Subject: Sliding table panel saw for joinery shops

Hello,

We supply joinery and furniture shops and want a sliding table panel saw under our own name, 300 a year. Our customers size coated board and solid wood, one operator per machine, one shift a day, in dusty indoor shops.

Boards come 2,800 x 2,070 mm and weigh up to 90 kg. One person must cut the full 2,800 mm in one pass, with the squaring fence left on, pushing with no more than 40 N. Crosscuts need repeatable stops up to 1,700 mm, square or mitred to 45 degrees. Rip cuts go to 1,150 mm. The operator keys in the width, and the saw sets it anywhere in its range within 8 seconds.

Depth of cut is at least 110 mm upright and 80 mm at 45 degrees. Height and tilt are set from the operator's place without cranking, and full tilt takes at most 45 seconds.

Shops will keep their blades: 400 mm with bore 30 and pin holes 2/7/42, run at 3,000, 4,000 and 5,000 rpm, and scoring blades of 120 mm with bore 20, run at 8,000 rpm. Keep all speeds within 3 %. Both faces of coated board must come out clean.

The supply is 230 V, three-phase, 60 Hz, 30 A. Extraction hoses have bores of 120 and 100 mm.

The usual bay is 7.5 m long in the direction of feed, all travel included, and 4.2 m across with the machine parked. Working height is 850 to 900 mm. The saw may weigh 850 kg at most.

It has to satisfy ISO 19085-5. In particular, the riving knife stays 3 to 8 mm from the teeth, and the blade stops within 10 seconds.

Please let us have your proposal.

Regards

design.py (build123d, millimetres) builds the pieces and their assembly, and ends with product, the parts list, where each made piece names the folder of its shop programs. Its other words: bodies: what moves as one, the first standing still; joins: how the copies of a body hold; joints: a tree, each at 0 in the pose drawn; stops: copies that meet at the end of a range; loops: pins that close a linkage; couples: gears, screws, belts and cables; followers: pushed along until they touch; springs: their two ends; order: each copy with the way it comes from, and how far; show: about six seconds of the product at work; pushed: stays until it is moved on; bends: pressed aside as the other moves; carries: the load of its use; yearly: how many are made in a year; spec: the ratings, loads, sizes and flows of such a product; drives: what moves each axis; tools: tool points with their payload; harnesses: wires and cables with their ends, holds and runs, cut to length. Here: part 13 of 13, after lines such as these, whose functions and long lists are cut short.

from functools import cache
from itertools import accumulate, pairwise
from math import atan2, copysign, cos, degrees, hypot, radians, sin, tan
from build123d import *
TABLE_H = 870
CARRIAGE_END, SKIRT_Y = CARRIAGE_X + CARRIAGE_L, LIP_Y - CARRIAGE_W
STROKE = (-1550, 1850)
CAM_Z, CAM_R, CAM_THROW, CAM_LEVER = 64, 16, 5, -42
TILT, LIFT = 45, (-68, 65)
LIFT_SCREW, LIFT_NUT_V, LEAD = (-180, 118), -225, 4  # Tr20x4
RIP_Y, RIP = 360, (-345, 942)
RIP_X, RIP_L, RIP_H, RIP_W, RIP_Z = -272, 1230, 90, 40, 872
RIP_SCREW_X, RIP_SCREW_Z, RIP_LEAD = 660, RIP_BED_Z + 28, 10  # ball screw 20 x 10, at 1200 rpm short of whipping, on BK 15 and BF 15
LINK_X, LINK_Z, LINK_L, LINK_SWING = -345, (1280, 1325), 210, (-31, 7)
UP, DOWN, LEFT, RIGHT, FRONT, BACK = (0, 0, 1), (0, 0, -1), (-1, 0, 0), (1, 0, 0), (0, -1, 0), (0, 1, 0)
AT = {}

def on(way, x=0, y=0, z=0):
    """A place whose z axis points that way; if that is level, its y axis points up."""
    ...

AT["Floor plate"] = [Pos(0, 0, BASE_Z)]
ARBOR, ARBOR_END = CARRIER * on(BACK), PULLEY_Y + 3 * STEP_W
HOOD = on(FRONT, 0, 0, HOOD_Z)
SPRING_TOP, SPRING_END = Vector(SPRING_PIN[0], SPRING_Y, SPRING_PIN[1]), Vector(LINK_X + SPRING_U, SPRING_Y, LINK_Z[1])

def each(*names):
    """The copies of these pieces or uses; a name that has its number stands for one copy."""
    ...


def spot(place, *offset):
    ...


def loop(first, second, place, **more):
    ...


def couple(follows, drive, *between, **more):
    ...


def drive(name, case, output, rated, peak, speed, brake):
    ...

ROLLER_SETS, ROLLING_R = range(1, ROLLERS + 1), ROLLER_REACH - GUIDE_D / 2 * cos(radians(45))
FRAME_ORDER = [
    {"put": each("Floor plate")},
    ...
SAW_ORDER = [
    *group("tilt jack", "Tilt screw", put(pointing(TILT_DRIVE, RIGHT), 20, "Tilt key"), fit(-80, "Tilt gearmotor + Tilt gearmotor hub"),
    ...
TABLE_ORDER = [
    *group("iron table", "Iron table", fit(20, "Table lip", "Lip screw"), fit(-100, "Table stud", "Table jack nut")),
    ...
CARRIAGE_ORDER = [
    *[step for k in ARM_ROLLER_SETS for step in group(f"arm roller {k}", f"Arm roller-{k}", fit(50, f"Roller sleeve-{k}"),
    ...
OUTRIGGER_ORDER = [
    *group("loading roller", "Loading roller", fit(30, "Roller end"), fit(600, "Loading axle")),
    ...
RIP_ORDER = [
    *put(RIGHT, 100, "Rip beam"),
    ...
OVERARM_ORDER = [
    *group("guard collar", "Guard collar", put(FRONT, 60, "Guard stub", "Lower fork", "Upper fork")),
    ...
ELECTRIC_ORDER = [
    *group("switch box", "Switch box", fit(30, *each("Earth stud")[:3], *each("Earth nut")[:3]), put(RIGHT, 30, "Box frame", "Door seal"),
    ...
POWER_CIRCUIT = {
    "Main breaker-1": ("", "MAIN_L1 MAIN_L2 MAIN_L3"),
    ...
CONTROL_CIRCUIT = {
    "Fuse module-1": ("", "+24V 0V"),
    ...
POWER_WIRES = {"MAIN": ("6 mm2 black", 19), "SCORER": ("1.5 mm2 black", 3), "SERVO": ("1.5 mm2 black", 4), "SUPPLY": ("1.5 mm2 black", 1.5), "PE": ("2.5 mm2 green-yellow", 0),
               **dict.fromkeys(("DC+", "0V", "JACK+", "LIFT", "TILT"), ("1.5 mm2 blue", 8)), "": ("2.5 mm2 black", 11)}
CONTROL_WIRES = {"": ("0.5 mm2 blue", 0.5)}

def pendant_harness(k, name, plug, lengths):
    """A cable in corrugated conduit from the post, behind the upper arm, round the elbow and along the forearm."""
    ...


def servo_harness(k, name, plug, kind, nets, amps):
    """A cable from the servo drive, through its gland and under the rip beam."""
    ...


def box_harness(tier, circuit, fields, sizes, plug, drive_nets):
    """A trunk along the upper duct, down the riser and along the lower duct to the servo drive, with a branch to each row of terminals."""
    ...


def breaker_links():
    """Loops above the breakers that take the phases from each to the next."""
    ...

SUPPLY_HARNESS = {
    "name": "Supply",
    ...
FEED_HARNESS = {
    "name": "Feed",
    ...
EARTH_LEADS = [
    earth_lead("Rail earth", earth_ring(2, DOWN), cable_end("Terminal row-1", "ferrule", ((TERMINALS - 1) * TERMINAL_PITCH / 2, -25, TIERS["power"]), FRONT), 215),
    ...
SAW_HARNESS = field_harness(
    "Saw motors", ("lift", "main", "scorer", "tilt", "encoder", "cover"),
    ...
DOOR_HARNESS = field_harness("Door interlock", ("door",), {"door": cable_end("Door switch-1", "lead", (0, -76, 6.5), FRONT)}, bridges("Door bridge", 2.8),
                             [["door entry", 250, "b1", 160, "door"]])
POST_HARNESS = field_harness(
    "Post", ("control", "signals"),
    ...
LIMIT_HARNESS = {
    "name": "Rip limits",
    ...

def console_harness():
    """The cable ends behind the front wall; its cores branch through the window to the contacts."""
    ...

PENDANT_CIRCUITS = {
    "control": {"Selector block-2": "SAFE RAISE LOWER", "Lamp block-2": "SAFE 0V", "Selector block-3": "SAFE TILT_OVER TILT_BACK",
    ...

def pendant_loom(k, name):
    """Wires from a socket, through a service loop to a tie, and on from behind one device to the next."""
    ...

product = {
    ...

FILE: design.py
    "loops": [
        loop("arm slide", "carriage", AT["Prop"][0] * Pos(0, 0, 6)),
        loop("crosscut fence", "mitre clamp", AT["Mitre pin"][0], type="slot", along=FRONT),
        loop("tilt nut", "cradle", AT["Tilt nut"][0] * on(RIGHT)),
        loop("upper link", "hood", AT["Guard link"][1] * Pos(LINK_L, 0)),
    ],
    "couples": [
        couple("cage", "carriage", "Carriage roller-1", "Upper guide-1", ratio=0.5, friction=True, planet=True),
        *[couple(f"roller {k}", "cage", f"Carriage roller-{2 * k - 1}", "Lower guide-1", ratio=degrees(1 / ROLLING_R), friction=True, planet=True) for k in ROLLER_SETS],
        couple("tilt screw", "tilt nut", "Tilt screw-1", "Tilt nut-1", ratio=-360 / LEAD),
        couple("lift screw", "lift", "Lift screw-1", "Lift nut-1", ratio=-360 / LEAD),
        couple("rip screw", "rip", "Ball screw-1", "Ball nut-1", ratio=-360 / RIP_LEAD, unit=True),
        couple("main rotor", "arbor", "Motor pulley-1", "Arbor pulley-1", belt="V belt-1"),
        couple("scoring rotor", "scorer", "Scoring motor pulley-1", "Scorer pulley-1", belt="Flat belt-1"),
    ],
    "followers": [
        {"joint": "clamp plunger", "between": each("Clamp plunger", "Clamp cam"), "toward": 1},
        {"joint": "sleeve.turn", "between": each("Sleeve pin", "Scorer height screw"), "toward": -1},  # the belt's pull keeps the pin against the screw
        {"joint": "sleeve.slide", "between": each("Scorer sleeve", "Scorer eccentric"), "pushed": True},
    ],
    "bends": [each("Slot curtain", "Dust port")],
    "springs": [
        {"copy": "Clamp spring-1", "from": ["clamp arm", spot(AT["Clamp spring"][0])], "to": ["clamp plunger", spot(AT["Clamp plunger"][0], 0, 0, -6)]},
        {"copy": "Guard spring-1", "from": ["guard arm", list(SPRING_TOP)], "to": ["upper link", list(SPRING_END)]},
    ],
    "drives": [  # the arbor's brake is DC injection; those of tilt and lift are their self-locking screws
        drive("arbor", "Main motor", "Main motor shaft", 13, 33, 24000, True),
        drive("scorer", "Scoring motor", "Scoring motor shaft", 0.9, 2.2, 48000, False),
        drive("tilt", "Tilt gearmotor", "Tilt gearmotor hub", 600, 1000, 1.2, True),
        drive("lift", "Lift gearmotor", "Lift gearmotor hub", 2000, 3000, 10, True),
        drive("rip", "Servo", "Servo shaft", 1350, 4000, 200, False),
    ],
    "tools": [{"on": "Sliding table-1", "at": [-600, SKIRT_Y + 100, TABLE_H], "payload_kg": 100}, {"on": "Arbor-1", "at": spot(ARBOR), "payload_kg": 3}],
    "order": FRAME_ORDER + SAW_ORDER + TABLE_ORDER + CARRIAGE_ORDER + OUTRIGGER_ORDER + ELECTRIC_ORDER + RIP_ORDER + OVERARM_ORDER,
    # Mains, 230 V three-phase 60 Hz, 26.2 A: "Supply" to the isolator, "Feed" and "Breaker links" to the breakers; earth by studs and leads.
    # 24 V 10 A from the power supply: fused at 2 A for the controls and at 10 A for lift and tilt.
    # Main motor, 19 A: main breaker, contactors 1 to 3, overload relay 1 and injection brake; 7 x 2.5 in "Saw motors".
    # Scoring motor, 3 A: scorer breaker, contactor 4 and overload relay 2; 4 x 1.5 in "Saw motors".
    # Lift and tilt motors, 24 V 7 A, one at a time: reversing relays; 2 x 1 each in "Saw motors".
    # Rip servo, 4 A: branch breaker 1 and servo drive; "Servo power" and "Servo encoder". Its two limit switches: servo drive; "Rip limits".
    # Tilt encoder: control board. Blade door switch: safety relay. Both in "Saw motors".
    # Console buttons and emergency stop: coils and safety relay; "Console". Rear door switch: safety relay; "Door interlock".
    # Pendant buttons, selectors, lamps and emergency stop: coils, reversing relays and safety relay; "Post", "Pendant control" and "Panel control".
    # Control board, 24 V 0.2 A: step inputs of the servo drive, and the tilt encoder; "Post", "Pendant signals" and "Panel signals".
    "harnesses": [
        SUPPLY_HARNESS,
        FEED_HARNESS,
        breaker_links(),
        *EARTH_LEADS,
        box_harness("power", POWER_CIRCUIT, ("lift", "main", "scorer", "tilt"), POWER_WIRES, "pluggable 5.08 3", "SERVO_L2 SERVO_L3 PE"),
        box_harness("control", CONTROL_CIRCUIT, ("console", "control", "signals", "encoder", "cover", "door"), CONTROL_WIRES, "pluggable 3.81 10",
                    "STEP+ STEP- DIR+ DIR- ENABLE ALARM HOME COMMON SAFE 0V"),
        SAW_HARNESS,
        DOOR_HARNESS,
        console_harness(),
        servo_harness(0, "Servo power", ("pluggable 5.08 4", "M17 4"), "4x0.75 screened cable", "SERVO_U SERVO_V SERVO_W PE", 4),
        servo_harness(1, "Servo encoder", ("D-sub 9", "M12 8"), "4x0.25 screened cable", "ENCODER_5V ENCODER_0V DATA+ DATA-", 0.2),
        LIMIT_HARNESS,
        POST_HARNESS,
        *[pendant_loom(k, name) for k, name in enumerate(PENDANT_CIRCUITS)],
        pendant_harness(0, "control", "M23 19", (800, 565, 555)),
        pendant_harness(1, "signals", "M23 12", (870, 545, 540)),
    ],
    "show": [
        {"move": {"carriage": 1800, "rip": 700, "lift": 30, "hood": -9}, "seconds": 1.5},
        {"move": {"carriage": -1400, "arbor": 2880, "scorer": 5760}, "seconds": 3, "steady": True},
        {"move": {"carriage": 0, "rip": 0, "hood": 0}, "seconds": 1},
        {"move": {"tilt": TILT, "lift": 60}, "seconds": 1},
    ],
    "carries": [{"on": each("Sliding table"), "newtons": 1000}, {"on": each("Short bar", "Mitre bar"), "newtons": 500}, {"on": each("Side extension"), "newtons": 400}],
    "spec": {
        "size": [3350, 3730, 1670],
        "grams": 740000,
        "volts": 230,
        "watts": 7250,
        "mates": [["Sliding table-1", "T-slot 12"], ["Arbor-1", "saw arbor 30", spot(AT["Fixed flange"][0]), FRONT],
                  ["Motor base-1", "IEC 112M base"], ["Scoring motor-1", "IEC 80 B14 motor"],
                  ["Servo plate-1", "servo 80 input"], ["Cradle-1", "rail bed 20"], ["Rip beam-1", "rail bed 25"], ["Rip carrier-1", "nut housing 20"],
                  ["Rip beam-1", "BK 15 base"], ["Lift carrier-1", "housing seat 6006"], ["Arbor-1", "shaft seat 6006"],
                  ["Scorer sleeve-1", "housing seat 6003"], ["Arm hub-1", "housing seat 6005"], ["Pendant panel-1", "22 hole"]],
        "work": [{"drive": "carriage", "by": "arm", "out": "carriage", "travel": STROKE[1] - STROKE[0], "newtons": 30},
                 {"drive": "rip", "by": "motor", "out": "rip", "travel": RIP[1] - RIP[0], "newtons": 500, "rated": 1350},
                 {"drive": "lift", "by": "motor", "out": "lift", "travel": LIFT[1] - LIFT[0], "rated": 2000},
                 {"drive": "tilt", "by": "motor", "out": "tilt", "travel": TILT, "rated": 600000},
                 {"drive": "clamp", "by": "hand", "out": "clamp plunger", "travel": 2 * CAM_THROW, "newtons": 1000}],
        "loads": [{"joint": "arbor", "newton_metres": 13}, {"on": "Rip fence-1", "newtons": 300, "way": BACK, "at": [200, RIP_Y, RIP_Z + 20]}],
        "flows": [{"of": "air", "in": [-100, 15, 600], "out": spot(AT["Dust port"][0], 0, 0, 100), "bore": 25},
                  {"of": "air", "in": spot(HOOD, 0, 20, 0), "out": spot(AT["Hood port"][0], 0, 0, 25), "bore": 50}],
    },
}
